**Background**

Builders of small assembly machines and robot end tooling often have to turn a gripper or a nest through a quarter turn. They need a pneumatic rotary table actuator that carries the load itself, stops accurately at both ends and can signal them. We are a small actuator maker with our own CNC machining, assembly and leak testing. Suppliers nearby cast, stamp, forge, mould plastics and rubber, extrude, weld, sinter, heat-treat and plate.

**Goals**

- Swing 90°, each end adjustable by 5° either way, in 0.07 to 0.3 s.
- Give 1.83 N m at 0.5 MPa. Work from 0.15 to 1.0 MPa; proof pressure 1.5 MPa.
- Carry 80 N axially, 60 N radially and 2.9 N m of tilt, without radial or tilting play.
- Absorb 0.073 J at the end of each stroke.
- Last 10 million strokes on unlubricated air at 5 to 60 °C.
- Let a setter read the angle to within 5°.
- Let the drive be exchanged with the load still mounted.
- Hold two end switches, 2.8 × 4 × 22 mm, with adjustable trip points.

**Constraints**

- 1,500 a year, at a works cost of at most 130 euros.
- At most 800 g, 65 mm square and 145 mm high. Stop adjusters reach at most 50 mm from the axis.
- Load face: register 52 h9, recess 30 H9, eight M5 on a 43 mm circle, one 4 H9 slot.
- Front mounting face 22 mm behind the load face: spigot 53.5 h9, four M6 on a 49 mm square. The rear mounting has the same spigot and threads.
- Side mounting: 6.6 mm through holes in both directions, 43 mm apart, 10.5 mm behind the front mounting face. Three sides also carry a 4 H9 hole and slot, 20.5 mm apart.
- Two M5 air ports on the fourth side.

## Design

**What loads the table**

1. **The stop knock sizes the structure.** The tilt of 2.9 N m is mild. The 0.073 J is not: if bolt, lever and bearings together give 0.083 mm, the peak force is 2 × 0.073 / 0.000083 = 1,760 N. That deflection is an estimate still to be tested. With the stops 19 mm from the axis, the knock is 1,760 × 0.019 = 33 N m, against 4.5 N m from the air at 1 MPa.

**Turning air into torque**

2. **One vane drives the table directly.** A rack and pinion could be made to fit, but it needs a rack, a pinion, pistons and end covers, and its mesh adds play. A vane motor has one moving piece, which suits the cost limit. Two vanes would double the torque, but the swing with trim is 100°. Two dividers with wings reaching 38° each side leave 104°, and the vane's lips take some 28° of that.

3. **The chamber is 34 mm across and 37.5 mm long, round a 13 mm hub.** It displaces (17² − 6.5²)/2 × 37.5 = 4,630 mm³ per radian, or 4.5 cm³ after the hub's flares and the sloped corners. That gives 2.25 N m at 0.5 MPa. Seal friction is estimated at 0.37 N m, which leaves 1.88. A 32 mm bore would give about 1.95 N m gross and miss the target.

4. **The shaft has a bearing at each end of the chamber.** Near the end of the stroke the air pushes on a chord of 23.3 mm: 23.3 × 37.5 × 1 MPa = 875 N, or about 440 N a bearing. An open 688 (8 × 16 × 4) has a static rating of about 590 N.

**Keeping air on its own side**

5. **Nitrile is moulded over the steel vane.** Two lips lean toward their own chambers, so pressure pushes each onto the wall. Beads close the hub's ends. The bore's mouths stay square, because a chamfer there would lead air round the lips. Slopes in the chamber's far corners let the seals lead themselves in.

6. **A PBT-GF30 divider stands between the ports.** At 1 MPa it takes 10.5 × 37.5 = 394 N. Two studs at each end stand in line with that push, which passes 11.8 mm from the axis. The inner side of each stud is relieved, so the one on the vented side bears and the seal groove is not pried open.

7. **The chamber is split between port plate and rear housing.** A 49.5 mm pilot aligns the two bores, and a 1 mm O-ring closes the joint. Only 0.6 mm of land lies between bore and groove, so flange sealant fills it.

**Stopping outside the motor**

8. **A lever on the table hits two M6 bolts.** If the vane stopped the load as abruptly, 33 N m would pass through the shaft's 5 mm drive flats: 33,000 / (0.23 × 8 × 5²) = 720 MPa in shear, too much for C45. Instead the lever is screwed to the table and pinned by three 4 mm spring pins at 8 mm radius, at 1.4 kN each. One turn of a bolt moves its end by 3°.

**A stiff table in little height**

9. **Two 71806 angular contact bearings sit back to back.** The side mounting holes pass 18.2 mm from the axis, so bearings of 21 mm radius must lie in front of them. Back to back, the load centres are 23.8 mm apart. The knock acts 36 mm from the far one: 1,760 × 36 / 23.8 = 2.7 kN, against a 4.5 kN static rating. Face to face they would be 9.8 mm apart, and the load would be 5.2 kN. The pair is ground for light preload, which removes play.

**A drive that lifts off**

10. **Two flats slide into a broached hole in the lever.** They lie 3 and 2 mm from the axis, so the drive goes on one way only. Play of 0.06 mm lets the table bearings alone centre the lever. It costs about 1° of backlash in mid-stroke; the stops still fix the ends.

**Finding the ends**

11. **A magnet turns with the rear shaft inside a plastic tower.** Two switch blocks slide round the tower and clamp through the gap between its rim and the cap. The scale is engraved every 2° on the table's rim.

**Making 1,500 a year within the cost**

- Body and port plate: aluminium 6061, cut from extrusions that give the square outline, then turned and drilled. Die casting needs a dearer tool, and pores could open in the sealing bore.
- Table, bearing retainer and rear housing: turned 6061.
- Vane shaft: forged C45. A 32 mm bar 77.5 mm long weighs 490 g, mostly chips.
- Stop lever: C45, broached, with its arm induction hardened. Stop guide: hardened 420 stainless. Lever retainer: free-cutting steel.
- Divider, carrier base, end cap, magnet lever and switch blocks: moulded PBT-GF30, with draft.
- Clamp blocks and switch jaws: sawn from small extrusions.
- Back-up rings: laser cut from 304 stainless shim.
- Bought: bearings, O-rings, pins, dowels, magnet, screws, spring washers, stop bolts and nuts.
- Hose fittings screw into the two M5 ports. Switch leads leave with the switches; there is no other wiring.

**Order of assembly**

1. Slide the bearing pair into the body and screw in the retainer.
2. Press the pins into the table, and the table into the inner rings.
3. Add guide, lever and lever retainer; tighten the three table screws from the load face.
4. Run in the stop bolts and nuts.
5. Fit O-rings, back-up rings and shaft bearings to port plate and housing.
6. Stretch the seal onto the divider, lower it with the greased vane into the port plate, close the housing on sealant, and leak test.
7. Lower the drive onto the body, tighten its four screws and set the stops.
8. Fit magnet lever, carrier base, switch blocks and cap, then tighten the clamp screws.

For service, the four plate screws release the drive; load and stops stay in place.

**Check against the brief**

- Swing and trim: met. The bolts stand out 8.9 to 12.2 mm over the 5° either way.
- Stroke time: to be tested. At 0.07 s, 7.1 cm³ passes a 2.5 mm orifice at about 21 m/s.
- Torque: 1.88 N m calculated. The margin is thin and rests on seal friction; to be tested.
- Working from 0.15 MPa: to be tested. About 0.43 of 0.68 N m remains after friction.
- Proof pressure: missed by the shaft bearings. With one port vented, each takes 875 × 1.5 / 2 = 656 N, over its 590 N, so bearings of a higher static rating are needed. The joint is to be tested. It sees up to 1,570 N, or 520 N a screw.
- Payload: met. Tilt, with 60 N sideways at the load face, puts 2,900 / 23.8 + 60 × 33.3 / 23.8 = 206 N on the front bearing. That and the 80 N axially are small beside its 4.5 kN rating.
- No radial or tilting play: preload removes it in the unloaded table. That a light preload still does so at the full load and tilt is to be tested. The mid-stroke backlash is in rotation.
- 0.073 J: to be tested, since the peak force is estimated.
- Life: to be tested. Stud roots are estimated at up to 39 MPa, against about 40 for this resin at 60 °C. That is too close for an estimate, so the studs must be made thicker. The drive flats are unhardened, and must be induction hardened. Fatigue of the table bearings and pins, knocked at every stroke, is still to be worked out.
- Angle reading: met, with a tick every 2°, unless a front mounting plate 11 mm thick or more hides the index line; such a plate must be notched to show it. The ticks carry no numbers, so the setter counts the long ones.
- Drive exchange: met when the actuator is held by its body, not by its rear mounting. There the machine's mounting plate covers the plate screws, so a machine that needs the exchange must hold the actuator by its body.
- Switches: holding and adjusting are met, with 3 × 22.6 mm slots on sliding blocks. That the magnet trips them reliably is to be tested.
- Size: met, 59 mm square, 127.5 mm high, adjusters to 41.7 mm, against 65, 145 and 50 mm.
- Mass: met. The drawn volumes come to about 750 g of the 800 g allowed, somewhat over the 713 g specified in the program. Before release that figure must be corrected or the body lightened.
- Interfaces: met, with registers, threads and pitches drawn to the brief's sizes and the front face 11 + 11 = 22 mm behind the load face. The front M6 threads are full for only 7 mm before they meet the side holes, which limits screw length.
- Cost: not costed. The single vane, the extrusions and the forging serve it, but parts and labour must still be added up against the 130 euros.

design.py (build123d, millimetres) builds the pieces and their assembly, and ends with product, the parts list, where each made piece names the folder of its shop programs. Its other words: bodies: what moves as one, the first standing still; joins: how the copies of a body hold; joints: a tree, each at 0 in the pose drawn; after: joints that move first; stops: copies that meet at the end of a range; order: each copy with the way it comes from, and how far; show: about six seconds of the product at work; stands: false if it is held, hung or bolted down; mounted: what a wall, door or bench holds; in_place: wound, tied or threaded where it sits; carries: the load of its use; yearly: how many are made in a year; spec: the ratings, loads, sizes and flows of such a product; drives: what moves each axis; tools: tool points with their payload; tolerances: datums, sizes and fits that matter, by piece. Part 1 of 2:

FILE: design.py
"""Pneumatic vane rotary table: size 20, precision version, 90 degrees, with its switch carrier.

It stands table down. The ports and stop bolts look to -y, and the table is at its port B stop.
"""

import math

from build123d import *


# Threads as (diameter, pitch), their clearance holes, and the shop's usual edges
M2_5, M3, M4, M5, M6 = (2.5, 0.45), (3, 0.5), (4, 0.7), (5, 0.8), (6, 1)
M3_CLEAR, M4_CLEAR, M6_CLEAR = 3.4, 4.5, 6.6
EDGE, LEAD_IN, CROSS_SINK, JOINT_SINK = 0.3, 0.5, 0.15, 0.05
SLIP, PILOT_PLAY = 0.04, 0.03  # of a slip fit and of a centring pilot, taken off the spigot
DRAFT = 1
WASHER_M3, WASHER_M4 = (3.1, 5.6, 1), (4.1, 7, 1.2)  # DIN 7980: bore, outside, thickness

# Axis
SWING, TRIM = 90, 5  # each stop bolt moves its end by TRIM either way
PORT_SIDE, PIN_SIDES = 270, (0, 90, 180)

# Table
TABLE_D, TABLE_H, TABLE_GAP = 52.5, 10.5, 0.5
TABLE_REGISTER_D, TABLE_REGISTER_H, TABLE_EDGE = 52, 4.5, 1  # h9
RECESS_D, RECESS_H = 30, 4  # H9 centring recess
LOAD_R, LOAD_HOLES, LOAD_DEPTH, LOAD_DRILL = 21.5, 8, 10, 11.2  # blind M5 load threads
BACK_D, BACK_H = 49, 12  # the table's back closes those threads, and runs in the collar as a labyrinth
TABLE_SLOT_ANGLE, TABLE_SLOT_DEPTH = 22.5, 5
TICKS, LONG_TICK_EVERY, TICK_H, LONG_TICK_H = 180, 5, 2.2, 3.3
TICK_D, TICK_DEPTH, LONG_TICK_DEPTH = 1, 0.08, 0.15
SHOULDER_D = 33.6  # shoulder and stop guide bear on the inner rings only
SOCKET_D, SOCKET_H = 24, 2.5  # centres the lever in the hub
GUIDE_H, CLAMP_GAP = 4, 2.2  # a low hub leaves room to engrave the scale
TABLE_SCREW_R, TABLE_SCREW_ANGLES, TABLE_PIN_ANGLES = 8, (45, 165, 285), (105, 225, 345)
TABLE_SCREW_L, TABLE_SCREW_SHORT, TABLE_CBORE_D = 30, 0.3, 7.5
TABLE_PIN_D, TABLE_PIN_WALL, TABLE_PIN_L, TABLE_PIN_IN = 4, 0.8, 14, 7.5  # ISO 8752, for 33 N m at the rated knock of 0.073 J

# Body, from the end of its collar
BODY_W, BODY_H, BODY_CORNER = 59, 35, 4.5
RELIEF_W, RELIEF_DEPTH = 24, 0.8
COLLAR_D, COLLAR_H = 53, 11
REGISTER_D, REGISTER_H = 53.5, 4  # h9, on the collar and on the port plate
BODY_TOP = COLLAR_H + BODY_H
MOUNT_PITCH, MOUNT_DEPTH = 49, 11  # M6
CROSS_PITCH, CROSS_AT = 43, COLLAR_H + 10.5
PIN_D, PIN_SLOT_L, PIN_DEPTH = 4, 6, 4  # H9
PIN_AT, PIN_SLOT_AT = COLLAR_H + 3.5, COLLAR_H + 24
STOP_PITCH, STOP_AT, STOP_L, STOP_OUT = 38, COLLAR_H + 23.5, 35, 10.3  # out 8.9 to 12.2 over the trim
# Two 71806 angular contact bearings, ground as a pair to preload themselves back to back. Their load centres lie
# 23.8 apart, so the rated knock of 1760 N on a stop bolt puts 2.7 kN on the upper one, whose static rating is 4.5 kN.
DUPLEX_BORE, DUPLEX_D, DUPLEX_W, DUPLEX_AT = 30, 42, 7, 3.4
DUPLEX_RELIEF_D, WAIST_D, POCKET_D, POCKET_H = 38.5, 34.4, 46, 20
BACK_ROOM_D, BACK_ROOM_H = BACK_D + 2 * TABLE_GAP, BACK_H - TABLE_H
RETAINER_THREAD, RETAINER_BORE, RETAINER_T = (43, 0.5), 34.8, 2.1  # a ring nut on the outer rings
RUN_OUT_D, RUN_OUT_W = 43.2, 1  # lets the ring follow a pair that is under width
SPANNER_D, SPANNER_R, SPANNER_ANGLES = 2, 19.3, (45, 135, 225, 315)

# Stop lever, from its seat on the stop guide
LEVER_R, LEVER_ARM_AT, LEVER_H, LEVER_ROOT_R = 22.5, 5.1, 16, 4.5
LEVER_HUB_D, LEVER_HUB_H, LEVER_WEB_H = SHOULDER_D, 9, 6
LEVER_PILOT_H = CLAMP_GAP + SOCKET_H - LEAD_IN  # stays off its socket's floor
LEVER_FACE = BODY_W / 2 + STOP_OUT - STOP_L  # from the axis to each stop face
LEVER_RETAINER_D, LEVER_RETAINER_BORE, LEVER_RETAINER_T, LEVER_ROOM_D = 24, 9, 4.5, 25
DRIVE_FLATS = (3, 2)  # from the axis toward +y and -y: unequal, so that the drive unit goes on one way only
DRIVE_HOLE_L, DRIVE_PLAY = 8.4, 0.06  # the play lets the table's bearings alone centre it
DRIVE_AF, DRIVE_OFFSET = sum(DRIVE_FLATS), (DRIVE_FLATS[0] - DRIVE_FLATS[1]) / 2

# Port plate, from its joint with the body
PLATE_W, PLATE_H, PLATE_CORNER = 58.5, 12, 4
PLATE_TOP = PLATE_H + REGISTER_H
PORT_PITCH, PORT_AT, PORT_DEPTH = 13, 6.3, 6  # M5 air ports
ORIFICE_D = 2.5
PLATE_SCREW_X, PLATE_SCREW_Y, PLATE_SCREW_L = 25.5, 15.2, 16
SCREW_POCKET_W, SCREW_POCKET_H = 8, 5.5
PILOT_H, BELLY_D, BELLY_H, LOWER_BOSS_D, LOWER_BOSS_H = 3, 42, 8, 20, 13.5
SPIGOT_D, SPIGOT_H = 49.5, 2  # the housing's pilot, which brings both halves of the bore into line
JOINT = PLATE_TOP - SPIGOT_H  # fine turned; flange sealant closes the land between the bore and the O-ring
DOWEL_D, DOWEL_L, DOWEL_PLAY, PLATE_DOWEL = 3, 8, 0.1, (14, 24)  # ISO 2338; a dowel only clocks what a pilot centres
FACE_RING_BORE, FACE_RING_CORD = 35.5, 1  # O-ring
FACE_GROOVE_W, FACE_GROOVE_H = 1.3, 0.8

# Rear housing, from the top of the port plate
HOUSING_D, HOUSING_H, BOSS_D, BOSS_H = 50, 23, 16, 2
HOUSING_SCREW_R, HOUSING_SCREW_ANGLES, HOUSING_SCREW_L = 21.5, (30, 150, 270), 30
LUG_POCKET_W, LUG_ANGLES = 9.5, (90, 210, 330)
HOUSING_DOWEL = (HOUSING_SCREW_R, 0)

# Vane chamber: 4.5 cm3 a radian, 2.25 N m at 0.5 MPa. The seals rub 0.37 N m there, and 0.25 of 0.68 N m at 0.15 MPa.
CHAMBER_D, HUB_D, CHAMBER_LOW, CHAMBER_HIGH = 34, 13, 21, 16.5  # below and above the port plate's top
CORNER_W, CORNER_ANGLE = 0.9, 30  # the seals' lead-in; a chamfer at the joint would let air round them
FLARE_D, FLARE_H = 17.8, 1.4  # the hub flares at each end to seal outside the bearing seat
CHAMBER_L = CHAMBER_LOW + CHAMBER_HIGH
FLOOR = PLATE_TOP - CHAMBER_LOW
SHAFT_BEARING_D, SHAFT_BEARING_W = 16, 4  # open 688, for 440 N each at 1 MPa
SEAT_D, SEAT_H = SHAFT_BEARING_D - 0.01, LEAD_IN + SHAFT_BEARING_W  # the middle of M7
SEAT_RELIEF_D, SEAT_RELIEF_H = 14.4, 0.8  # takes the back-up ring, and frees the inner ring
BACKUP_BORE, BACKUP_D, BACKUP_T = 8.5, 14.2, 0.5
SHAFT_RING_CORD, GLAND_D, GLAND_H = 1.5, 10.5, 2  # O-ring on the journal
GLAND_AT = SEAT_H + SEAT_RELIEF_H
SHAFT_HOLE_D = 8.3

# Vane shaft, from the chamber's floor, with the vane along +x
VANE_ANGLE = -15  # at the port B stop; the mould's seam, opposite the vane, stays 10 degrees short of the divider
SHAFT_D, SHAFT_OUT = 8, 13
JOURNAL_D = SHAFT_D - 0.01  # the middle of g6
TIP_W, TIP_L, RAMP_ANGLE = 0.4, 1.1, 30  # the tips and the ends of the flats lead into the O-rings
SHAFT_DOWN, DRIVE_FLAT_L, END_PLAY = 20.5, 8, 0.1
ABUTMENT_D, CORE_D, CORE_INSET = 10, 15, 0.3  # on the inner rings, and as forged
LAND_AT, LAND_CUTTER_D, LAND_FROM = 1.5, 20, 48  # the divider's seal runs on bare steel, from this angle off the vane
VANE_R, VANE_T, VANE_INSET = 15.8, 3.5, 1.2
REAR_FLAT, REAR_FLAT_L, REAR_FLAT_ANGLE = 3.5, 7, 35
SHAFT_UP = CHAMBER_LOW + HOUSING_H + SHAFT_OUT

# Vane seal: each lip leans toward its own chamber, whose air presses it onto the wall
SQUEEZE, BEAD_W, BEAD_RAMP = 0.3, 0.4, 0.9
PAD_T, HEEL_W, HEEL_GAP = 5.2, 2.8, 0.25
LIP_SPAN, LIP_BAND, LIP_T, LIP_ROOT = 6.4, 0.3, 0.7, 1
ROOT_T, ROOT_L = 9, 7.5  # the nitrile ends on the machined hub

# Divider, about the chamber's middle
DIVIDER_GAP, DIVIDER_HUB_GAP, DIVIDER_AT, DIVIDER_W = 0.2, 0.3, 11.8, 16  # the studs stand in line with the air's push
SPINE_T, WING_T, RIB_T, END_RIB_T, RIB_PITCH = 4.4, 2.8, 1.8, 3, 10
WING_AT = 11.5  # the wings carry the air's push to the studs, and lie inward of them to leave the orifices free
STUD_D, STUD_PLAY, STUD_H, STUD_PITCH, STUD_HOLE_H = 5.5, 0.15, 1.9, 8.6, 2
STUD_ROOT_R, STUD_SUNK = 0.4, 0.05
STUD_RELIEF = 0.25  # on each stud's inner side, so that the one on the vented side bears and the seal's groove isn't pried open
SEAL_GROOVE_W, SEAL_GROOVE_H, SEAL_W, SEAL_STRETCH = 2.3, 1.5, 1.6, 0.15

# Switch carrier, from the housing's top face
BASE_H, BASE_WALL = 5, 2
BASE_POCKET_W, BASE_POCKET_H, BASE_SCREW_L, LUG_PLAY = 10, 3.3, 16, 0.3
TOWER_D, TOWER_BORE, TOWER_H, TOWER_GAP = 24, 21.4, 22.5, 3.5
POST_D, DECK_AT, THIN_WALL = 14, 18.6, 1.6
POST_BOSS_D, POST_BOSS_AT, POST_PILOT_D, POST_RIM_H = 6, 15.5, 2.4, 1
CAP_AT = TOWER_H + TOWER_GAP
CAP_D, CAP_H, CAP_SKIRT_H, CAP_FLAT_D, CAP_CROWN_H, CAP_HOLE_D = 25, 5.5, 2.5, 20, 1, 8
CAP_RIBS, CAP_RIB_DEPTH = 60, 0.35
WELL_D = 11
SWITCH_ANGLES = (221, 295)
BLOCK_AT, BLOCK_H, BLOCK_W, BLOCK_STEP_H = BASE_H + 0.3, 25.4, 11.5, 9.3
BLOCK_BACK, BLOCK_LOW_FACE, BLOCK_FACE = 12.6, 17.8, 19.6
BEVEL_AT, BEVEL_ANGLE = 17.4, 30
CLAMP_SCREW_AT, SWITCH_SCREW_AT = TOWER_H + TOWER_GAP / 2 - BLOCK_AT, 5
BLOCK_CBORE_D, BLOCK_CBORE_FLOOR = 6, 14.6
SLOT_BACK, SLOT_W, SLOT_END, SLOT_DEPTH = 13.5, 3, 1.4, 2  # for a D-M9 auto switch, 2.8 x 4 x 22, on edge
JAW_BACK, JAW_FACE, JAW_H, JAW_PLAY, JAW_GAP = 12.8, 16.2, 6.8, 0.2, 2.6  # shut; it opens to the slot's width
HOLLOW_AT, HOLLOW_W, HOLLOW_H, SADDLE_W, SADDLE_H = 12, 5.4, 4.4, 6, 8
CLAMP_W, CLAMP_T, CLAMP_H, CLAMP_SINK_D = 7, 3.2, 10.8, 4.2  # between deck and cap it stays within 0.25 of its screw
EAR_W, EAR_H, EAR_L, EAR_PLAY = 1.7, 3, 4, 0.2
MAGNET_LEVER_AT, MAGNET_LEVER_H, MAGNET_HUB_D, MAGNET_ARM_W, MAGNET_TAIL = 6, 9, 12, 6, 9.2
MAGNET_D, MAGNET_H, MAGNET_R, MAGNET_SCREW_AT, MAGNET_SCREW_L = 3, 8, 6.8, 3.5, 6  # 5 mT at the switch

# Heights in the stack
Z_BODY = TABLE_H + TABLE_GAP
Z_DUPLEX = Z_BODY + DUPLEX_AT
Z_GUIDE = Z_DUPLEX + 2 * DUPLEX_W
Z_PLATE = Z_BODY + BODY_TOP
Z_LEVER = Z_GUIDE + GUIDE_H
Z_FLOOR = Z_PLATE + FLOOR
Z_CEILING = Z_FLOOR + CHAMBER_L
Z_HOUSING = Z_PLATE + PLATE_TOP
Z_JOINT = Z_PLATE + JOINT
Z_CARRIER = Z_HOUSING + HOUSING_H
Z_STOP, Z_PORT = Z_BODY + STOP_AT, Z_PLATE + PORT_AT
GUIDE_PILOT_R, LEVER_PILOT_R = (DUPLEX_BORE - SLIP) / 2, (SOCKET_D - PILOT_PLAY) / 2
PLATE_PILOT_R, SPIGOT_R = (POCKET_D - PILOT_PLAY) / 2, (SPIGOT_D - PILOT_PLAY) / 2
HUB_TOP = Z_LEVER - CLAMP_GAP  # stops short, so that the screws clamp the inner rings
SOCKET_FLOOR = HUB_TOP - SOCKET_H
TABLE_SCREW_SEAT = Z_LEVER + LEVER_WEB_H + LEVER_RETAINER_T - TABLE_SCREW_SHORT - TABLE_SCREW_L

ON_FLOOR = (Align.CENTER, Align.CENTER, Align.MIN)
HANGING = (Align.CENTER, Align.CENTER, Align.MAX)


def polar(r, angle):
    return r * math.cos(math.radians(angle)), r * math.sin(math.radians(angle))


def ring_of(r, angles):
    return [polar(r, a) for a in angles]


def four(x, y):
    return [(x, y), (-x, y), (-x, -y), (x, -y)]


def lean(height, draft=DRAFT):
    """How far a drafted wall leans over its height."""
    return height * math.tan(math.radians(draft))


def underside(z):
    """The level plane that looks down; its second axis is -y."""
    return Plane((0, 0, z), (1, 0, 0), (0, 0, -1))


def side(azimuth, distance):
    """The upright plane that looks toward azimuth; its second axis is z."""
    out = Vector(*polar(1, azimuth))
    return Plane(origin=out * distance, x_dir=Vector(0, 0, 1).cross(out), z_dir=out)


def section(points):
    """Half an axial section, as (radius, z), to be revolved about z."""
    with BuildSketch(Plane.XZ) as half:
        Polygon(*points, align=None)
    return half.sketch


def square_outline(width, corner, relieved=()):
    """A square with cut corners, counter-clockwise, with a shallow relief in the sides named."""
    h, points = width / 2, []
    for azimuth in (0, 90, 180, 270):
        relief = [(h, -RELIEF_W / 2 - RELIEF_DEPTH), (h - RELIEF_DEPTH, -RELIEF_W / 2), (h - RELIEF_DEPTH, RELIEF_W / 2), (h, RELIEF_W / 2 + RELIEF_DEPTH)]
        for x, y in [(h, corner - h), *(relief if azimuth in relieved else []), (h, h - corner)]:
            turned = Vector(x, y).rotate(Axis.Z, azimuth)
            points.append((round(turned.X, 6), round(turned.Y, 6)))
    return points


def rim_pockets(z, width, places):
    """U-shaped pockets round the (x, y, azimuth) given, open toward that azimuth."""
    with BuildSketch(Plane.XY.offset(z)) as pockets:
        with Locations(*[Location((x, y, 0), azimuth) for x, y, azimuth in places]):
            Circle(width / 2)
            Rectangle(width, width, align=(Align.MIN, Align.CENTER))
    return pockets.sketch


def drill_depth(thread, depth):
    """The tap drill goes three pitches past the thread."""
    return depth + 3 * thread[1]


def tapped(thread, depth, blind=True, sink=EDGE):
    """A tapped hole at each current location."""
    d, pitch = thread
    CounterSinkHole(d / 2, d / 2 + sink, depth, 90)
    if blind:
        Hole((d - pitch) / 2, drill_depth(thread, depth))


BODY_OUTLINE = square_outline(BODY_W, BODY_CORNER, PIN_SIDES)
PLATE_OUTLINE = square_outline(PLATE_W, PLATE_CORNER)
MOUNT_HOLES = four(MOUNT_PITCH / 2, MOUNT_PITCH / 2)
PLATE_SCREWS = four(PLATE_SCREW_X, PLATE_SCREW_Y)
PLATE_POCKETS = [(x, y, 0 if x > 0 else 180) for x, y in PLATE_SCREWS]
HOUSING_SCREWS = ring_of(HOUSING_SCREW_R, HOUSING_SCREW_ANGLES)
HOUSING_POCKETS = [(*polar(HOUSING_SCREW_R, a), a) for a in HOUSING_SCREW_ANGLES]
LUG_HOLES = ring_of(HOUSING_SCREW_R, LUG_ANGLES)
LUGS = [(*polar(HOUSING_SCREW_R, a), a) for a in LUG_ANGLES]
STUDS = [(x, -DIVIDER_AT) for x in (-STUD_PITCH / 2, STUD_PITCH / 2)]
SPANNER_HOLES = ring_of(SPANNER_R, SPANNER_ANGLES)
TABLE_SCREWS = ring_of(TABLE_SCREW_R, TABLE_SCREW_ANGLES)
TABLE_PINS = ring_of(TABLE_SCREW_R, TABLE_PIN_ANGLES)
STOP_XS, PORT_XS, CROSS_XS = ((-p / 2, p / 2) for p in (STOP_PITCH, PORT_PITCH, CROSS_PITCH))
PLATE_SCREW_THREAD, HOUSING_SCREW_THREAD, BASE_SCREW_THREAD = 10, 10.5, 10
STOP_THREAD = STOP_L - STOP_OUT  # runs out in the lever's pocket

# Turned profiles, as (radius, z)
TABLE_RECESS = [(RECESS_D / 2 + LEAD_IN, 0), (RECESS_D / 2, LEAD_IN), (RECESS_D / 2, RECESS_H)]
TABLE_RIM = [
    (TABLE_REGISTER_D / 2 - TABLE_EDGE, 0), (TABLE_REGISTER_D / 2, TABLE_EDGE), (TABLE_REGISTER_D / 2, TABLE_REGISTER_H),
    (TABLE_D / 2, TABLE_REGISTER_H + 0.5), (TABLE_D / 2, TABLE_H),
]
TABLE_HUB = [
    (GUIDE_PILOT_R - LEAD_IN, HUB_TOP), (GUIDE_PILOT_R, HUB_TOP - LEAD_IN), (GUIDE_PILOT_R, Z_GUIDE - EDGE),
    (DUPLEX_BORE / 2, Z_GUIDE - 2 * EDGE), (DUPLEX_BORE / 2, Z_DUPLEX), (SHOULDER_D / 2, Z_DUPLEX), (SHOULDER_D / 2, BACK_H),
    (BACK_D / 2 - EDGE, BACK_H), (BACK_D / 2, BACK_H - EDGE), (BACK_D / 2, TABLE_H),
]
TABLE_SOCKET = [(SOCKET_D / 2 + EDGE, HUB_TOP), (SOCKET_D / 2, HUB_TOP - EDGE), (SOCKET_D / 2, SOCKET_FLOOR)]
COLLAR = [
    (COLLAR_D / 2 - EDGE, 0), (COLLAR_D / 2, EDGE), (COLLAR_D / 2, COLLAR_H - REGISTER_H - EDGE),
    (REGISTER_D / 2, COLLAR_H - REGISTER_H), (REGISTER_D / 2, COLLAR_H),
]
SEAT_MOUTH, SEAT_SHOULDER = DUPLEX_AT + RUN_OUT_W, DUPLEX_AT + 2 * DUPLEX_W
BACK_ROOM = [(BACK_ROOM_D / 2 + EDGE, 0), (BACK_ROOM_D / 2, EDGE), (BACK_ROOM_D / 2, BACK_ROOM_H)]
RETAINER_ROOM = [(RETAINER_THREAD[0] / 2, BACK_ROOM_H), (RETAINER_THREAD[0] / 2, DUPLEX_AT), (RUN_OUT_D / 2, DUPLEX_AT), (RUN_OUT_D / 2, SEAT_MOUTH)]
DUPLEX_SEAT = [
    (DUPLEX_D / 2 + 0.2, SEAT_MOUTH), (DUPLEX_D / 2, SEAT_MOUTH + LEAD_IN), (DUPLEX_D / 2, SEAT_SHOULDER), (DUPLEX_RELIEF_D / 2, SEAT_SHOULDER),
    (DUPLEX_RELIEF_D / 2 - EDGE, SEAT_SHOULDER + EDGE), (WAIST_D / 2, SEAT_SHOULDER + EDGE), (WAIST_D / 2, BODY_TOP - POCKET_H),
]
LEVER_POCKET = [(POCKET_D / 2 + LEAD_IN, BODY_TOP), (POCKET_D / 2, BODY_TOP - LEAD_IN), (POCKET_D / 2, BODY_TOP - POCKET_H)]
PLATE_BELLY = [
    (LOWER_BOSS_D / 2 - EDGE, -LOWER_BOSS_H), (LOWER_BOSS_D / 2, EDGE - LOWER_BOSS_H), (LOWER_BOSS_D / 2, -BELLY_H),
    (BELLY_D / 2 - EDGE, -BELLY_H), (BELLY_D / 2, EDGE - BELLY_H), (BELLY_D / 2, -PILOT_H),
    (PLATE_PILOT_R - LEAD_IN, -PILOT_H), (PLATE_PILOT_R, LEAD_IN - PILOT_H), (PLATE_PILOT_R, 0),
]
PLATE_STEP = [(REGISTER_D / 2 - EDGE, PLATE_TOP), (REGISTER_D / 2, PLATE_TOP - EDGE), (REGISTER_D / 2, PLATE_H)]
PLATE_SOCKET = [(SPIGOT_D / 2 + EDGE, PLATE_TOP), (SPIGOT_D / 2, PLATE_TOP - EDGE), (SPIGOT_D / 2, JOINT), (CHAMBER_D / 2, JOINT)]
HOUSING_WALL = [(SPIGOT_R - EDGE, -SPIGOT_H), (SPIGOT_R, EDGE - SPIGOT_H), (SPIGOT_R, 0), (HOUSING_D / 2, EDGE)]
HOUSING_BOSS = [
    (BOSS_D / 2 - EDGE, HOUSING_H + BOSS_H), (BOSS_D / 2, HOUSING_H + BOSS_H - EDGE), (BOSS_D / 2, HOUSING_H),
    (HOUSING_D / 2 - LEAD_IN, HOUSING_H), (HOUSING_D / 2, HOUSING_H - LEAD_IN),
]


def bore_line(inset):
    """The chamber's wall from floor to ceiling, with its two sloped corners, moved inward by inset."""
    slope = math.radians(CORNER_ANGLE)
    wall, end = CHAMBER_D / 2 - inset, CHAMBER_D / 2 - CORNER_W - inset * math.tan(math.pi / 4 - slope / 2)
    knee = inset + (wall - end) / math.tan(slope)
    return [(end, inset), (wall, knee), (wall, CHAMBER_L - knee), (end, CHAMBER_L - inset)]


def chamber_end(z, way):
    """The sloped corner that leads from the bore to a chamber's end face at z."""
    return [(r, z - way * height) for r, height in bore_line(0)[1::-1]]


def shaft_seat(z, way):
    """The bores for bearing, back-up ring and O-ring, from a chamber's end face at z."""
    r, gland = SEAT_D / 2, GLAND_D / 2
    steps = [
        (r + 0.2, 0), (r, LEAD_IN), (r, SEAT_H), (SEAT_RELIEF_D / 2, SEAT_H), (SEAT_RELIEF_D / 2, GLAND_AT),
        (gland + EDGE, GLAND_AT), (gland, GLAND_AT + LEAD_IN), (gland, GLAND_AT + GLAND_H), (SHAFT_HOLE_D / 2, GLAND_AT + GLAND_H),
    ]
    return [(radius, z + way * depth) for radius, depth in steps]


def shaft_end(z, way, length):
    """One end of the vane shaft, turned from its tip to the forged core; z is the chamber's end face."""
    r, shoulder = JOURNAL_D / 2, LEAD_IN - END_PLAY
    steps = [
        (r - TIP_W, length), (r, length - TIP_L), (r, shoulder), (ABUTMENT_D / 2, shoulder),
        (ABUTMENT_D / 2 + EDGE, -CORE_INSET), (CORE_D / 2, -CORE_INSET),
    ]
    return [(radius, z + way * out) for radius, out in steps]


def hub_line(out, low, high):
    """The outline of the hub and its nitrile flares from z = low to high, moved outward by out."""
    wide, slim, knee = FLARE_D / 2 + out, HUB_D / 2 + out, FLARE_H + out * math.tan(math.radians(22.5))
    waist = knee + wide - slim
    return [(wide, low), (wide, knee), (slim, waist), (slim, CHAMBER_L - waist), (wide, CHAMBER_L - knee), (wide, high)]


SHAFT_LOW_END, SHAFT_HIGH_END = shaft_end(0, -1, SHAFT_DOWN), shaft_end(CHAMBER_L, 1, SHAFT_UP - CHAMBER_L)
# Each flat as its azimuth from the vane, its distance from the axis, its tip's z, and its length toward the middle
SHAFT_FLATS = [
    *[(azimuth - VANE_ANGLE, distance - DRIVE_PLAY / 2, -SHAFT_DOWN, DRIVE_FLAT_L) for azimuth, distance in zip((90, 270), DRIVE_FLATS)],
    (REAR_FLAT_ANGLE - VANE_ANGLE, REAR_FLAT, SHAFT_UP, -REAR_FLAT_L),
]


# Table unit


def make_table():
    with BuildPart() as table:
        revolve(section([(0, RECESS_H), *TABLE_RECESS[::-1], *TABLE_RIM, *TABLE_HUB[::-1], *TABLE_SOCKET, (0, SOCKET_FLOOR)]), Axis.Z)
        with Locations(underside(0)), PolarLocations(LOAD_R, LOAD_HOLES):
            tapped(M5, LOAD_DEPTH, blind=False)
            Hole((M5[0] - M5[1]) / 2, LOAD_DRILL)
        with BuildSketch():
            with PolarLocations(LOAD_R, 1, TABLE_SLOT_ANGLE):
                SlotOverall(PIN_SLOT_L, PIN_D)
        extrude(amount=TABLE_SLOT_DEPTH, mode=Mode.SUBTRACT)
        with Locations(*TABLE_SCREWS):
            Hole(M4_CLEAR / 2)
            Hole(TABLE_CBORE_D / 2, TABLE_SCREW_SEAT)
        with Locations(Plane.XY.offset(SOCKET_FLOOR)), Locations(*TABLE_PINS):
            CounterSinkHole(TABLE_PIN_D / 2, TABLE_PIN_D / 2 + EDGE, TABLE_PIN_IN, 90)
        for count, height, depth in ((TICKS, TICK_H, TICK_DEPTH), (TICKS // LONG_TICK_EVERY, LONG_TICK_H, LONG_TICK_DEPTH)):
            with Locations(Plane.XY.offset(TABLE_H)), PolarLocations((TABLE_D + TICK_D) / 2 - depth, count):
                Hole(TICK_D / 2, height)
    return table.part


def make_body():
    with BuildPart() as body:
        with BuildSketch(Plane.XY.offset(COLLAR_H)):
            Polygon(*BODY_OUTLINE, align=None)
        extrude(amount=BODY_H)
        chamfer(body.edges().filter_by(Plane.XY), EDGE)
        revolve(section([(0, 0), *COLLAR, (0, COLLAR_H)]), Axis.Z)
        revolve(section([(0, 0), *BACK_ROOM, *RETAINER_ROOM, *DUPLEX_SEAT, *LEVER_POCKET[::-1], (0, BODY_TOP)]), Axis.Z, mode=Mode.SUBTRACT)
        with Locations(Plane.XY.offset(BODY_TOP)):
            with Locations(*PLATE_SCREWS):
                tapped(M4, PLATE_SCREW_THREAD)
            with Locations(PLATE_DOWEL):
                Hole(DOWEL_D / 2, DOWEL_L / 2)
        with Locations(underside(COLLAR_H)), Locations(*MOUNT_HOLES):
            tapped(M6, MOUNT_DEPTH)  # a full thread for 7, then it runs into the cross holes
        for azimuth in (PORT_SIDE, *PIN_SIDES):
            with Locations(side(azimuth, BODY_W / 2)), Locations(*[(x, CROSS_AT) for x in CROSS_XS]):
                CounterSinkHole(M6_CLEAR / 2, M6_CLEAR / 2 + CROSS_SINK, BODY_W / 2, 90)
        for azimuth in PIN_SIDES:
            with BuildSketch(side(azimuth, BODY_W / 2 - RELIEF_DEPTH)):
                with Locations((0, PIN_AT)):
                    Circle(PIN_D / 2)
                with Locations((0, PIN_SLOT_AT)):
                    SlotOverall(PIN_SLOT_L, PIN_D, rotation=90)
            extrude(amount=-PIN_DEPTH, mode=Mode.SUBTRACT)
        with Locations(side(PORT_SIDE, BODY_W / 2)), Locations(*[(x, STOP_AT) for x in STOP_XS]):
            tapped(M6, STOP_THREAD, blind=False)
        with Locations(polar((COLLAR_D + TICK_D) / 2 - LONG_TICK_DEPTH, PORT_SIDE)):  # index line of the scale
            Hole(TICK_D / 2, LONG_TICK_H)
    return body.part


def make_bearing_retainer():
    with BuildPart() as retainer:  # screwed in with a pin spanner, to 15 N m with thread lock
        with BuildSketch():
            Circle(RETAINER_THREAD[0] / 2)
            Circle(RETAINER_BORE / 2, mode=Mode.SUBTRACT)
            with Locations(*SPANNER_HOLES):
                Circle(SPANNER_D / 2, mode=Mode.SUBTRACT)
        extrude(amount=RETAINER_T)
        chamfer(retainer.edges().filter_by(GeomType.CIRCLE).sort_by(SortBy.RADIUS)[-2:].sort_by(Axis.Z)[-1], EDGE)
    return retainer.part


def make_stop_guide():
    with BuildPart() as guide:  # carries the lever over the inner rings
        with BuildSketch():
            Circle(SHOULDER_D / 2)
            Circle(DUPLEX_BORE / 2, mode=Mode.SUBTRACT)
        extrude(amount=GUIDE_H)
        chamfer(guide.edges().filter_by(Plane.XY), EDGE)
    return guide.part


def lever_arm():
    """The quadrant whose two straight faces land on the stop bolts, a quarter turn apart."""
    with BuildSketch() as arm:
        Circle(LEVER_R)
        with Locations((-LEVER_FACE, -LEVER_FACE)):
            Rectangle(2 * LEVER_R, 2 * LEVER_R, align=Align.MIN, mode=Mode.INTERSECT)
        Circle(LEVER_ROOM_D / 2, mode=Mode.SUBTRACT)
    return arm.sketch


def lever_outline():
    arm = lever_arm()
    with BuildSketch() as outline:
        add(arm)
        Circle(LEVER_HUB_D / 2)
        roots = [v for v in outline.vertices() if abs(min(v.X, v.Y) + LEVER_FACE) < 1e-6 and math.hypot(v.X, v.Y) < LEVER_R - 1]
        fillet(roots, LEVER_ROOT_R)
    return outline.sketch


def make_stop_lever():
    with BuildPart() as lever:
        Cylinder(LEVER_HUB_D / 2, LEVER_ARM_AT, align=ON_FLOOR)
        extrude(Plane.XY.offset(LEVER_ARM_AT) * lever_outline(), LEVER_HUB_H - LEVER_ARM_AT)
        extrude(Plane.XY.offset(LEVER_HUB_H) * lever_arm(), LEVER_H - LEVER_HUB_H)
        with Locations((0, 0, LEVER_HUB_H)):
            Hole(LEVER_ROOM_D / 2, LEVER_HUB_H - LEVER_WEB_H)
        Cylinder(LEVER_PILOT_R, LEVER_PILOT_H, align=HANGING)
        chamfer(lever.edges().sort_by(Axis.Z)[0], EDGE)
        with Locations(*TABLE_SCREWS):
            Hole(M4_CLEAR / 2)
        with Locations(underside(-LEVER_PILOT_H)), Locations(*[(x, -y) for x, y in TABLE_PINS]):
            CounterSinkHole(TABLE_PIN_D / 2, TABLE_PIN_D / 2 + EDGE, LEVER_PILOT_H + LEVER_WEB_H, 90)
        with BuildSketch():
            with Locations((0, DRIVE_OFFSET)):
                RectangleRounded(DRIVE_HOLE_L, DRIVE_AF, LEAD_IN)
        extrude(amount=LEVER_H, both=True, mode=Mode.SUBTRACT)
        chamfer(lever.edges(Select.LAST).group_by(Axis.Z)[-1], LEAD_IN)
    return lever.part


def make_lever_retainer():
    with BuildPart() as retainer:  # the nut plate of the three table screws
        Cylinder(LEVER_RETAINER_D / 2, LEVER_RETAINER_T, align=ON_FLOOR)
        chamfer(retainer.edges().filter_by(Plane.XY), EDGE)
        with Locations((0, 0, LEVER_RETAINER_T)):
            CounterSinkHole(LEVER_RETAINER_BORE / 2, LEVER_RETAINER_BORE / 2 + LEAD_IN, LEVER_RETAINER_T, 90)
        with Locations(*TABLE_SCREWS):
            Hole(M4[0] / 2)
    return retainer.part


# Drive unit


def stud_hole():
    """Flat bottomed, since the port plate's floor under it holds the air."""
    Hole(STUD_D / 2, STUD_HOLE_H)
    Cone(STUD_D / 2, STUD_D / 2 + EDGE, EDGE, align=HANGING, mode=Mode.SUBTRACT)


def dowel_socket():
    CounterSinkHole((DOWEL_D + DOWEL_PLAY) / 2, (DOWEL_D + DOWEL_PLAY) / 2 + EDGE, DOWEL_L / 2 + 1, 90)


def make_port_plate():
    with BuildPart() as plate:
        with BuildSketch():
            Polygon(*PLATE_OUTLINE, align=None)
        extrude(amount=PLATE_H)
        chamfer(plate.edges().filter_by(Plane.XY), EDGE)
        revolve(section([(0, -LOWER_BOSS_H), *PLATE_BELLY, (0, 0)]), Axis.Z)
        revolve(section([(0, PLATE_TOP), *PLATE_STEP, (0, PLATE_H)]), Axis.Z)
        chamber = [*PLATE_SOCKET, *chamber_end(FLOOR, -1), *shaft_seat(FLOOR, -1), (SHAFT_HOLE_D / 2, -LOWER_BOSS_H)]
        revolve(section([(0, PLATE_TOP), *chamber, (0, -LOWER_BOSS_H)]), Axis.Z, mode=Mode.SUBTRACT)
        with BuildSketch(Plane.XY.offset(JOINT)):
            Circle((FACE_RING_BORE + FACE_RING_CORD + FACE_GROOVE_W) / 2)
            Circle((FACE_RING_BORE + FACE_RING_CORD - FACE_GROOVE_W) / 2, mode=Mode.SUBTRACT)
        extrude(amount=-FACE_GROOVE_H, mode=Mode.SUBTRACT)
        extrude(rim_pockets(PLATE_H - SCREW_POCKET_H, SCREW_POCKET_W, PLATE_POCKETS), PLATE_TOP, mode=Mode.SUBTRACT)
        with Locations(*PLATE_SCREWS):
            Hole(M4_CLEAR / 2)
        with Locations(Plane.XY.offset(PLATE_H)), Locations(*MOUNT_HOLES):
            tapped(M6, PLATE_H, blind=False, sink=CROSS_SINK)
        with Locations(Plane.XY.offset(JOINT)):
            with Locations(*HOUSING_SCREWS):
                tapped(M4, HOUSING_SCREW_THREAD, sink=JOINT_SINK)
            with Locations(HOUSING_DOWEL):
                Hole(DOWEL_D / 2, DOWEL_L / 2)
        with Locations(*[(x, y, FLOOR) for x, y in STUDS]):
            stud_hole()
        with Locations(underside(0)), Locations((PLATE_DOWEL[0], -PLATE_DOWEL[1])):
            dowel_socket()
        with Locations(side(PORT_SIDE, PLATE_W / 2)), Locations(*[(x, PORT_AT) for x in PORT_XS]):
            tapped(M5, PORT_DEPTH)
            Hole(ORIFICE_D / 2, PLATE_W / 2 - DIVIDER_AT)
    return plate.part


def make_rear_housing():
    top = HOUSING_H + BOSS_H
    with BuildPart() as housing:
        chamber = [(CHAMBER_D / 2, -SPIGOT_H), *chamber_end(CHAMBER_HIGH, 1), *shaft_seat(CHAMBER_HIGH, 1), (SHAFT_HOLE_D / 2, top)]
        revolve(section([*HOUSING_WALL, *HOUSING_BOSS[::-1], *chamber[::-1]]), Axis.Z)
        extrude(rim_pockets(HOUSING_H, SCREW_POCKET_W, HOUSING_POCKETS), -SCREW_POCKET_H, mode=Mode.SUBTRACT)
        extrude(rim_pockets(HOUSING_H, LUG_POCKET_W, LUGS), -SCREW_POCKET_H, mode=Mode.SUBTRACT)
        with Locations(*HOUSING_SCREWS):
            Hole(M4_CLEAR / 2)
        with Locations(Plane.XY.offset(HOUSING_H - SCREW_POCKET_H)), Locations(*LUG_HOLES):
            tapped(M4, BASE_SCREW_THREAD, sink=LEAD_IN)
        with Locations(underside(-SPIGOT_H)), Locations(HOUSING_DOWEL):
            dowel_socket()
        with Locations(underside(CHAMBER_HIGH)), Locations(*[(x, -y) for x, y in STUDS]):
            stud_hole()
    return housing.part


def vane_blade():
    """The forged blade, with a full round edge."""
    with BuildPart() as blade:
        with Locations((0, 0, VANE_INSET)):
            Box(VANE_R, VANE_T, CHAMBER_L - 2 * VANE_INSET, align=(Align.MIN, Align.CENTER, Align.MIN))
        fillet(blade.edges().filter_by(lambda e: e.center().X > 1), VANE_T / 2 - 0.05)
    return blade.part


def shaft_flat(azimuth, distance, tip, length):
    """What a flat takes off the shaft: it starts with a lead-in if it drives, and runs out in a ramp."""
    way, out = math.copysign(1, length), SHAFT_D / 2 + LEAD_IN
    start = [(distance - 2 * LEAD_IN, -LEAD_IN), (distance, LEAD_IN)] if length > 0 else [(distance, -LEAD_IN)]
    outline = [(out, -LEAD_IN), *start, (distance, abs(length)), (out, abs(length) + (out - distance) / math.tan(math.radians(RAMP_ANGLE)))]
    with BuildPart() as flat:
        with BuildSketch(side(azimuth - 90, 0)):
            Polygon(*[(r, tip + way * z) for r, z in outline], align=None)
        extrude(amount=SHAFT_D, both=True)
    return flat.part


def make_vane_shaft():
    blade, flats = vane_blade(), [shaft_flat(*flat) for flat in SHAFT_FLATS]
    with BuildPart() as shaft:
        revolve(section([(0, -SHAFT_DOWN), *SHAFT_LOW_END, *SHAFT_HIGH_END[::-1], (0, SHAFT_UP)]), Axis.Z)
        add(blade)
        with BuildSketch(Plane.XY.offset(LAND_AT)):  # the land for the divider's seal
            with BuildLine(mode=Mode.PRIVATE) as path:
                CenterArc((0, 0), (HUB_D + LAND_CUTTER_D) / 2, LAND_FROM, 360 - 2 * LAND_FROM)
            SlotArc(path.wire(), LAND_CUTTER_D)
        extrude(amount=CHAMBER_L - 2 * LAND_AT, mode=Mode.SUBTRACT)
        add(flats, mode=Mode.SUBTRACT)  # two drive the lever, and one takes the magnet lever's set screw
    return shaft.part


def vane_section(y, inset):
    """The chamber cut at y beside the vane's middle, less inset at the bore and both ends."""
    edge = [(math.sqrt(r * r - y * y), z) for r, z in bore_line(inset)]
    with BuildSketch(Plane.XZ.offset(-y)) as cut:
        Polygon((0, inset), *edge, (0, CHAMBER_L - inset), align=None)
    return cut.sketch


def both_ends(points):
    """An axial section at the chamber's floor, and its mirror image at the ceiling."""
    return [section(points), section([(r, CHAMBER_L - z) for r, z in points[::-1]])]


def make_vane_seal():
    """Nitrile on the vane and the hub's ends. Its lips and beads are drawn free, SQUEEZE into the chamber's walls."""
    steel, bead = make_vane_shaft(), FLARE_D / 2 - BEAD_W
    lip = [(HEEL_W / 2, HEEL_GAP), (LIP_SPAN / 2 - LIP_BAND, -SQUEEZE), (LIP_SPAN / 2, -SQUEEZE)]
    rim, knee, waist = hub_line(0, -SQUEEZE, 0)[:3]
    toe = waist[1] + 1
    root = [(0, ROOT_T / 2), (ROOT_L, ROOT_T / 2), (ROOT_L + (ROOT_T - VANE_T) / 2, VANE_T / 2)]
    with BuildPart() as seal:
        loft([vane_section(y, inset) for y, inset in [*[(-y, inset) for y, inset in lip[::-1]], *lip]], ruled=True)
        for way in (1, -1):
            loft([vane_section(way * PAD_T / 2, LIP_ROOT), vane_section(way * LIP_SPAN / 2, LIP_T - SQUEEZE)], ruled=True, mode=Mode.SUBTRACT)
        with BuildSketch(Plane.XY.offset(LIP_T)):
            Polygon(*[(x, -y) for x, y in root], *root[::-1], align=None)
        extrude(amount=CHAMBER_L - 2 * LIP_T)
        for flare in both_ends([(0, -SQUEEZE), rim, knee, (waist[0] - 1, toe), (0, toe)]):
            revolve(flare, Axis.Z)
        for well in both_ends([(0, -1), (bead, -1), (bead, -SQUEEZE), (bead - BEAD_RAMP, CORE_INSET), (0, CORE_INSET)]):
            revolve(well, Axis.Z, mode=Mode.SUBTRACT)
        add(steel, mode=Mode.SUBTRACT)
    return seal.part


DIVIDER_IN, DIVIDER_OUT = HUB_D / 2 + DIVIDER_HUB_GAP, CHAMBER_D / 2 - DIVIDER_GAP
DIVIDER_L = CHAMBER_L - 2 * DIVIDER_GAP


def parted(width, across_first, grows=False):
    """The section of a wall that is drafted both ways from the divider's parting, as (y, across) or (across, y)."""
    reach = DIVIDER_AT - DIVIDER_IN + 1
    tip = width / 2 + lean(reach, 0.6) * (1 if grows else -1)
    half = [(-DIVIDER_AT - reach, -tip), (-DIVIDER_AT, -width / 2), (reach - DIVIDER_AT, -tip)]
    points = half + [(y, -v) for y, v in half[::-1]]
    return [(v, y) for y, v in points[::-1]] if across_first else points


def seal_frame(inset):
    """The room between hub, bore and end faces, less inset all round, as (y, z) about the chamber's middle."""
    outline = [*hub_line(inset + (DIVIDER_HUB_GAP - DIVIDER_GAP) * (inset > 0), inset, CHAMBER_L - inset), *bore_line(inset)[::-1]]
    return [(-r, z - CHAMBER_L / 2) for r, z in outline]


def divider_groove():
    """The seal's groove, right round the divider."""
    with BuildPart() as groove:
        with BuildSketch(Plane.XY.offset(-DIVIDER_L)):
            Polygon(*parted(SEAL_GROOVE_W, True, grows=True), align=None)
        extrude(amount=2 * DIVIDER_L)
        with BuildSketch(Plane.YZ.offset(-SPINE_T)):
            Polygon(*parted(DIVIDER_L - 2 * SEAL_GROOVE_H, False), align=None)
            Polygon(*seal_frame(DIVIDER_GAP + SEAL_GROOVE_H), align=None, mode=Mode.INTERSECT)
        extrude(amount=2 * SPINE_T, mode=Mode.SUBTRACT)
    return groove.part


def divider_stud():
    """A stud with a rounded root, relieved on its -x side; its foot lies just under the divider's drafted end."""
    r = (STUD_D - STUD_PLAY) / 2
    with BuildPart() as stud:
        with Locations((0, 0, -STUD_SUNK)):
            Cylinder(r + STUD_ROOT_R + STUD_SUNK, STUD_ROOT_R, align=HANGING)
            Cylinder(r, STUD_SUNK + STUD_H, align=ON_FLOOR)
        fillet(stud.edges().filter_by(Plane.XY).group_by(Axis.Z)[1].sort_by(SortBy.RADIUS)[0], STUD_ROOT_R)
        chamfer(stud.edges().sort_by(Axis.Z)[-1], EDGE)
        with Locations((STUD_RELIEF, 0)):
            add(stud.part, mode=Mode.INTERSECT)
    return stud.part


def make_divider():
    """A ribbed wall on the port side; its flanks fall back from the bore to leave the orifices free."""
    groove, stud, web = divider_groove(), divider_stud(), DIVIDER_L - END_RIB_T
    flank = [(SPINE_T / 2 + 1, -DIVIDER_OUT), (DIVIDER_W / 2, -WING_T / 2 - WING_AT), (DIVIDER_W / 2, WING_T / 2 - WING_AT), (SPINE_T / 2, 0.5 - DIVIDER_IN)]
    with BuildPart() as divider:
        with BuildSketch(Plane.XY.offset(-web / 2)):
            Polygon(*parted(SPINE_T, True), align=None)
            with Locations((0, -WING_AT)):
                Rectangle(DIVIDER_W + 2, WING_T)
        extrude(amount=web)
        with BuildSketch(Plane.YZ.offset(-DIVIDER_W)):
            for thickness, pitch in ((RIB_T, RIB_PITCH), (END_RIB_T, web)):
                with GridLocations(0, pitch, 1, 2):
                    Polygon(*parted(thickness, False), align=None)
        extrude(amount=2 * DIVIDER_W)
        with BuildSketch(Plane.XY.offset(-DIVIDER_L)):
            Polygon(*flank, *[(-x, y) for x, y in flank[::-1]], align=None)
            Circle(DIVIDER_OUT, mode=Mode.INTERSECT)
        extrude(amount=2 * DIVIDER_L, mode=Mode.INTERSECT)
        hub = [(0, 0), *hub_line(DIVIDER_HUB_GAP, 0, CHAMBER_L), (0, CHAMBER_L)]
        revolve(section([(r, z - CHAMBER_L / 2) for r, z in hub]), Axis.Z, mode=Mode.SUBTRACT)
        (r0, z0), (r1, z1) = bore_line(DIVIDER_GAP)[:2]
        for corner in both_ends([(2 * r0 - r1, 2 * z0 - z1), (2 * r1 - r0, 2 * z0 - z1), (2 * r1 - r0, 2 * z1 - z0)]):
            revolve(Pos(0, 0, -CHAMBER_L / 2) * corner, Axis.Z, mode=Mode.SUBTRACT)
        add(groove, mode=Mode.SUBTRACT)
        for way in (1, -1):
            with Locations(*[Plane((x, y, way * DIVIDER_L / 2), x_dir=(x, 0, 0), z_dir=(0, 0, way)) for x, y in STUDS]):
                add(stud)
    return divider.part


def make_divider_seal():
    """A frame stretched into the divider's groove, drawn free: SQUEEZE into bore, hub and end faces."""
    with BuildPart() as seal:
        with BuildSketch(Plane.YZ):
            Polygon(*seal_frame(-SQUEEZE), align=None)
        extrude(amount=SEAL_W / 2, both=True)
        chamfer(seal.edges().filter_by(Plane.YZ), EDGE)
        with BuildSketch(Plane.YZ):
            Polygon(*seal_frame(DIVIDER_GAP + SEAL_GROOVE_H + SEAL_STRETCH), align=None)
        extrude(amount=SEAL_W, both=True, mode=Mode.SUBTRACT)
    return seal.part


def make_backup_ring():
    return flat_ring(BACKUP_BORE, BACKUP_D, BACKUP_T)


# Switch carrier


def make_carrier_base():
    rim, tower, bore, post, boss = HOUSING_D / 2, TOWER_D / 2, TOWER_BORE / 2, POST_D / 2, POST_BOSS_D / 2
    under, deck_under, post_under = BASE_H - BASE_WALL, DECK_AT - THIN_WALL, CAP_AT - THIN_WALL
    foot, post_top, well = tower + lean(TOWER_H - BASE_H, 0.6), CAP_AT + POST_RIM_H, WELL_D / 2 + 0.1
    flange = [(rim - BASE_WALL - lean(under), under), (rim - BASE_WALL, 0), (rim, 0), (rim - lean(BASE_H), BASE_H - EDGE), (rim - lean(BASE_H) - EDGE, BASE_H)]
    outside = [(foot, BASE_H), (tower, TOWER_H), (bore, TOWER_H), (bore - lean(TOWER_H - DECK_AT, 0.6), DECK_AT)]
    column = [(post + lean(post_top - DECK_AT), DECK_AT), (post, post_top), (well, post_top), (well, CAP_AT), (POST_PILOT_D / 2, CAP_AT)]
    screw_boss = [(POST_PILOT_D / 2, POST_BOSS_AT + THIN_WALL), (0, POST_BOSS_AT + THIN_WALL), (0, POST_BOSS_AT), (boss - lean(post_under - POST_BOSS_AT), POST_BOSS_AT), (boss, post_under)]
    inside = [(post - THIN_WALL, post_under), (post - THIN_WALL + lean(post_under - deck_under), deck_under), (bore - 0.3, deck_under), (bore - 0.3 + lean(deck_under, 0.6), 0), (foot, 0), (foot + lean(under), under)]
    with BuildPart() as base:
        revolve(section([*flange, *outside, *column, *screw_boss, *inside]), Axis.Z)
        with BuildSketch():  # ribs under the flange, and the walls of the screw pockets
            add(rim_pockets(0, BASE_POCKET_W + 2 * THIN_WALL, LUGS))
            with PolarLocations((rim + tower) / 2, 6, 0):
                Rectangle(rim - tower, 1.2)
            Circle(rim - BASE_WALL / 2, mode=Mode.INTERSECT)
        extrude(amount=under)
        with BuildSketch() as lugs:
            add(rim_pockets(0, LUG_POCKET_W - LUG_PLAY, LUGS))
            Circle(rim, mode=Mode.INTERSECT)
        extrude(lugs.sketch, -SCREW_POCKET_H, taper=DRAFT)
        extrude(rim_pockets(BASE_H - BASE_POCKET_H, BASE_POCKET_W, LUGS), BASE_POCKET_H, taper=-DRAFT, mode=Mode.SUBTRACT)
        with Locations(*LUG_HOLES):
            Hole(M4_CLEAR / 2)
    return base.part


def make_end_cap():
    rim, under = CAP_D / 2, CAP_H - THIN_WALL
    edge = CAP_H - CAP_CROWN_H
    with BuildPart() as cap:
        well = [(CAP_HOLE_D / 2 + lean(under), CAP_H), (CAP_HOLE_D / 2, THIN_WALL), (M3_CLEAR / 2, THIN_WALL), (M3_CLEAR / 2, 0), (WELL_D / 2, 0), (WELL_D / 2 + lean(under), under)]
        skirt = [(TOWER_BORE / 2 - lean(under, 0.6), under), (TOWER_BORE / 2, 0), (TOWER_D / 2, 0), (TOWER_D / 2, CAP_SKIRT_H)]
        revolve(section([*well, *skirt, (rim, CAP_SKIRT_H), (rim, edge), (CAP_FLAT_D / 2, CAP_H)]), Axis.Z)
        slope = math.degrees(math.atan2(CAP_CROWN_H - CAP_RIB_DEPTH / 2, rim - CAP_FLAT_D / 2)) + 4
        with PolarLocations(rim, CAP_RIBS), Locations(Pos(0, 0, edge) * Rot(0, slope, 0)):  # V grooves between the ribs
            with Locations(Rot(45, 0, 0)):
                Box(3 * (rim - CAP_FLAT_D / 2), CAP_RIB_DEPTH * math.sqrt(2), CAP_RIB_DEPTH * math.sqrt(2), mode=Mode.SUBTRACT)
    return cap.part


SLOT_FLOOR = BLOCK_W / 2 - SLOT_DEPTH
JAW_SIDE = SLOT_FLOOR - JAW_PLAY


def switch_slot(out=0):
    """The switch's slot in the block's +y side; out runs it on past the side."""
    with BuildPart() as slot:
        with BuildSketch(side(90, BLOCK_W / 2)) as opening:
            with Locations((-SLOT_BACK, SLOT_END)):
                RectangleRounded(SLOT_W, BLOCK_H - 2 * SLOT_END, 0.6, align=(Align.MAX, Align.MIN))
        extrude(opening.sketch, -SLOT_DEPTH, taper=0.6)
        if out:
            extrude(opening.sketch, out, taper=-0.6)
    return slot.part

def jaw_pocket():
    """The jaw's room in the block's back, and the window through which its hook reaches the slot."""
    back, height = side(0, BLOCK_BACK), JAW_H + 2 * JAW_PLAY
    with BuildPart() as pocket:
        for width, depth in ((2 * SLOT_FLOOR + EDGE, JAW_FACE - BLOCK_BACK), (SLOT_FLOOR + BLOCK_W / 2 + EDGE, SLOT_BACK + 1 - BLOCK_BACK)):
            with BuildSketch(back):
                with Locations((-SLOT_FLOOR, SWITCH_SCREW_AT)):
                    Rectangle(width, height, align=(Align.MIN, Align.CENTER))
            extrude(amount=depth, taper=0.6)
    return pocket.part


def make_switch_block_right():
    slot, pocket, bore = switch_slot(), jaw_pocket(), BLOCK_FACE - BLOCK_CBORE_FLOOR
    with BuildPart() as block:
        with BuildSketch(side(0, BLOCK_BACK)):
            Rectangle(BLOCK_W, BLOCK_H, align=(Align.CENTER, Align.MIN))
        extrude(amount=BLOCK_FACE - BLOCK_BACK, taper=DRAFT)
        Cylinder(BLOCK_FACE, BLOCK_H, align=ON_FLOOR, mode=Mode.INTERSECT)
        for way in (1, -1):
            outward = (*polar(1, way * (90 - BEVEL_ANGLE)), 0)
            split(bisect_by=Plane((BEVEL_AT, way * BLOCK_W / 2, 0), z_dir=outward), keep=Keep.BOTTOM)
        with Locations((BLOCK_LOW_FACE, 0, 0)):
            Box(BLOCK_W, 2 * BLOCK_W, BLOCK_STEP_H, align=(Align.MIN, Align.CENTER, Align.MIN), mode=Mode.SUBTRACT)
        with BuildSketch(Plane.XY.offset(CLAMP_SCREW_AT)):  # the saddle that bears on tower and cap
            Rectangle(BLOCK_BACK, SADDLE_W, align=(Align.MIN, Align.CENTER))
            Circle(TOWER_D / 2, mode=Mode.SUBTRACT)
        extrude(amount=SADDLE_H / 2, both=True)
        with BuildSketch(side(180, -BLOCK_BACK)):  # two ears run under the cap and take the clamp block between them
            with Locations((0, CLAMP_SCREW_AT)), GridLocations(CLAMP_W + 2 * EAR_PLAY + EAR_W, 0, 2, 1):
                Rectangle(EAR_W, EAR_H)
        extrude(amount=EAR_L, taper=0.6)
        chamfer(block.edges().group_by(Axis.X)[0], EDGE)
        with BuildSketch(side(0, BLOCK_BACK)):
            with Locations((0, HOLLOW_AT)):
                RectangleRounded(HOLLOW_W, HOLLOW_H, 0.6)
        extrude(amount=BLOCK_LOW_FACE - BLOCK_BACK, taper=DRAFT, mode=Mode.SUBTRACT)
        add([slot, pocket], mode=Mode.SUBTRACT)
        with Locations(side(0, BLOCK_FACE)):
            with Locations((0, CLAMP_SCREW_AT)):
                Cone(BLOCK_CBORE_D / 2, BLOCK_CBORE_D / 2 + lean(bore), bore, align=HANGING, mode=Mode.SUBTRACT)
                Cone(BLOCK_CBORE_D / 2, BLOCK_CBORE_D / 2 + LEAD_IN, 1, align=HANGING, mode=Mode.SUBTRACT)
            with Locations((0, CLAMP_SCREW_AT), (0, SWITCH_SCREW_AT)):
                Hole(M3_CLEAR / 2)
    return block.part


def make_switch_block_left():
    right = make_switch_block_right()
    with BuildPart() as block:
        mirror(right, Plane.XZ)
    return block.part


JAW_HOOK = SLOT_BACK + SLOT_W - JAW_GAP
JAW_OUTLINE = [(JAW_BACK, -JAW_SIDE), (JAW_FACE, -JAW_SIDE), (JAW_FACE, JAW_SIDE), (JAW_HOOK, JAW_SIDE), (JAW_HOOK, BLOCK_W / 2 - 0.1), (JAW_BACK, BLOCK_W / 2 - 0.1)]


def make_switch_jaw():
    """Its screw draws it outward, so that its hook pinches the switch against the slot's front wall. Turned over, it fits the left block."""
    with BuildPart() as jaw:
        with BuildSketch():
            Polygon(*JAW_OUTLINE, align=None)
        extrude(amount=JAW_H / 2, both=True)
        with Locations(side(0, JAW_FACE)):
            tapped(M3, JAW_FACE - JAW_BACK, blind=False)
    return jaw.part


def clamp_outline():
    with BuildSketch() as outline:
        with Locations((TOWER_BORE / 2 - CLAMP_T, 0)):
            Rectangle(2 * CLAMP_T, CLAMP_W, align=(Align.MIN, Align.CENTER))
        Circle(TOWER_BORE / 2, mode=Mode.INTERSECT)
    return outline.sketch


def make_clamp_block():
    with BuildPart() as clamp:  # bridges the gap inside tower and cap
        extrude(clamp_outline(), CLAMP_H / 2, both=True)
        with Locations(side(0, TOWER_BORE / 2)):
            CounterSinkHole(M3[0] / 2, CLAMP_SINK_D / 2, CLAMP_T, 90)
    return clamp.part


def magnet_lever_bore():
    with BuildPart() as bore:
        Cone(SHAFT_D / 2 + 0.05, SHAFT_D / 2 + 0.05 + lean(MAGNET_LEVER_H, 0.6), MAGNET_LEVER_H, align=ON_FLOOR)
    return bore.part


def make_magnet_lever(screw_hole=M2_5[0]):
    """The set screw lies along +x, and the magnet opposite."""
    bore = magnet_lever_bore()
    with BuildPart() as lever:
        with BuildSketch():
            Circle(MAGNET_HUB_D / 2)
            with Locations((-MAGNET_R, 0)):
                Circle(MAGNET_ARM_W / 2)
                Rectangle(MAGNET_R + MAGNET_TAIL, MAGNET_ARM_W, align=(Align.MIN, Align.CENTER))
        extrude(amount=MAGNET_LEVER_H, taper=DRAFT)
        add(bore, mode=Mode.SUBTRACT)
        with Locations((-MAGNET_R, 0, MAGNET_LEVER_H)):
            Hole(MAGNET_D / 2 + 0.05, MAGNET_H)
        with Locations(side(0, MAGNET_TAIL)), Locations((0, MAGNET_SCREW_AT)):
            Hole(screw_hole / 2, MAGNET_TAIL - REAR_FLAT)
    return lever.part


# Standard parts


def flat_ring(bore, d, t):
    with BuildPart() as ring:
        with BuildSketch():
            Circle(d / 2)
            Circle(bore / 2, mode=Mode.SUBTRACT)
        extrude(amount=t)
    return ring.part


def shank(d, length):
    Cylinder(d / 2, length - 0.12 * d, align=HANGING)
    with Locations((0, 0, -length)):
        Cone(0.38 * d, d / 2, 0.12 * d, align=ON_FLOOR)


def hex_socket(z, across, depth):
    with BuildSketch(Plane.XY.offset(z)) as socket:
        RegularPolygon(across / 2, 6, major_radius=False)
    extrude(socket.sketch, -depth, mode=Mode.SUBTRACT)


def make_cap_screw(length):
    with BuildPart() as screw:  # ISO 4762 M4
        Cylinder(3.5, 4, align=ON_FLOOR)
        chamfer(screw.edges().sort_by(Axis.Z)[-1], 0.35)
        shank(4, length)
        hex_socket(4, 3, 2.2)
    return screw.part


def make_pan_screw(d, length, head_d, head_h):
    with BuildPart() as screw:  # cross recess
        Cylinder(head_d / 2, head_h, align=ON_FLOOR)
        fillet(screw.edges().sort_by(Axis.Z)[-1], 0.55 * head_h)
        shank(d, length)
        for plane in (Plane.XZ, Plane.YZ):
            with BuildSketch(plane):
                Polygon((-0.5 * d, head_h), (-0.15 * d, 0.25 * head_h), (0.15 * d, 0.25 * head_h), (0.5 * d, head_h), align=None)
            extrude(amount=0.12 * d, both=True, mode=Mode.SUBTRACT)
    return screw.part


def make_set_screw(d, length):
    with BuildPart() as screw:  # ISO 4026
        Cylinder(d / 2, length, align=HANGING)
        chamfer(screw.edges().filter_by(Plane.XY), 0.1 * d)
        hex_socket(0, d / 2, 0.6 * d)
    return screw.part


def make_lock_nut():
    with BuildPart() as nut:  # ISO 4032 M6
        with BuildSketch():
            RegularPolygon(5, 6, major_radius=False)
        extrude(amount=5.2)
        revolve(section([(3, 0.35), (3.35, 0), (4.9, 0), (6, 0.65), (6, 4.55), (4.9, 5.2), (3.35, 5.2), (3, 4.85)]), Axis.Z, mode=Mode.INTERSECT)
    return nut.part


def make_pin(d, length, edge):
    with BuildPart() as pin:
        Cylinder(d / 2, length, align=ON_FLOOR)
        chamfer(pin.edges().filter_by(Plane.XY), edge)
    return pin.part


def make_spring_pin():
    with BuildPart() as pin:  # ISO 8752, as fitted
        add(make_pin(TABLE_PIN_D, TABLE_PIN_L, 0.4))
        Hole(TABLE_PIN_D / 2 - TABLE_PIN_WALL)
        Box(TABLE_PIN_D, 0.3, TABLE_PIN_L, align=(Align.MIN, Align.CENTER, Align.MIN), mode=Mode.SUBTRACT)
    return pin.part


def make_o_ring(bore, cord):
    with BuildPart() as ring:
        Torus((bore + cord) / 2, cord / 2)
    return ring.part


def make_bearing_ring(bore, d, width, edge):
    with BuildPart() as ring:
        add(flat_ring(bore, d, width))
        chamfer(ring.edges().filter_by(Plane.XY), edge)
    return ring.part
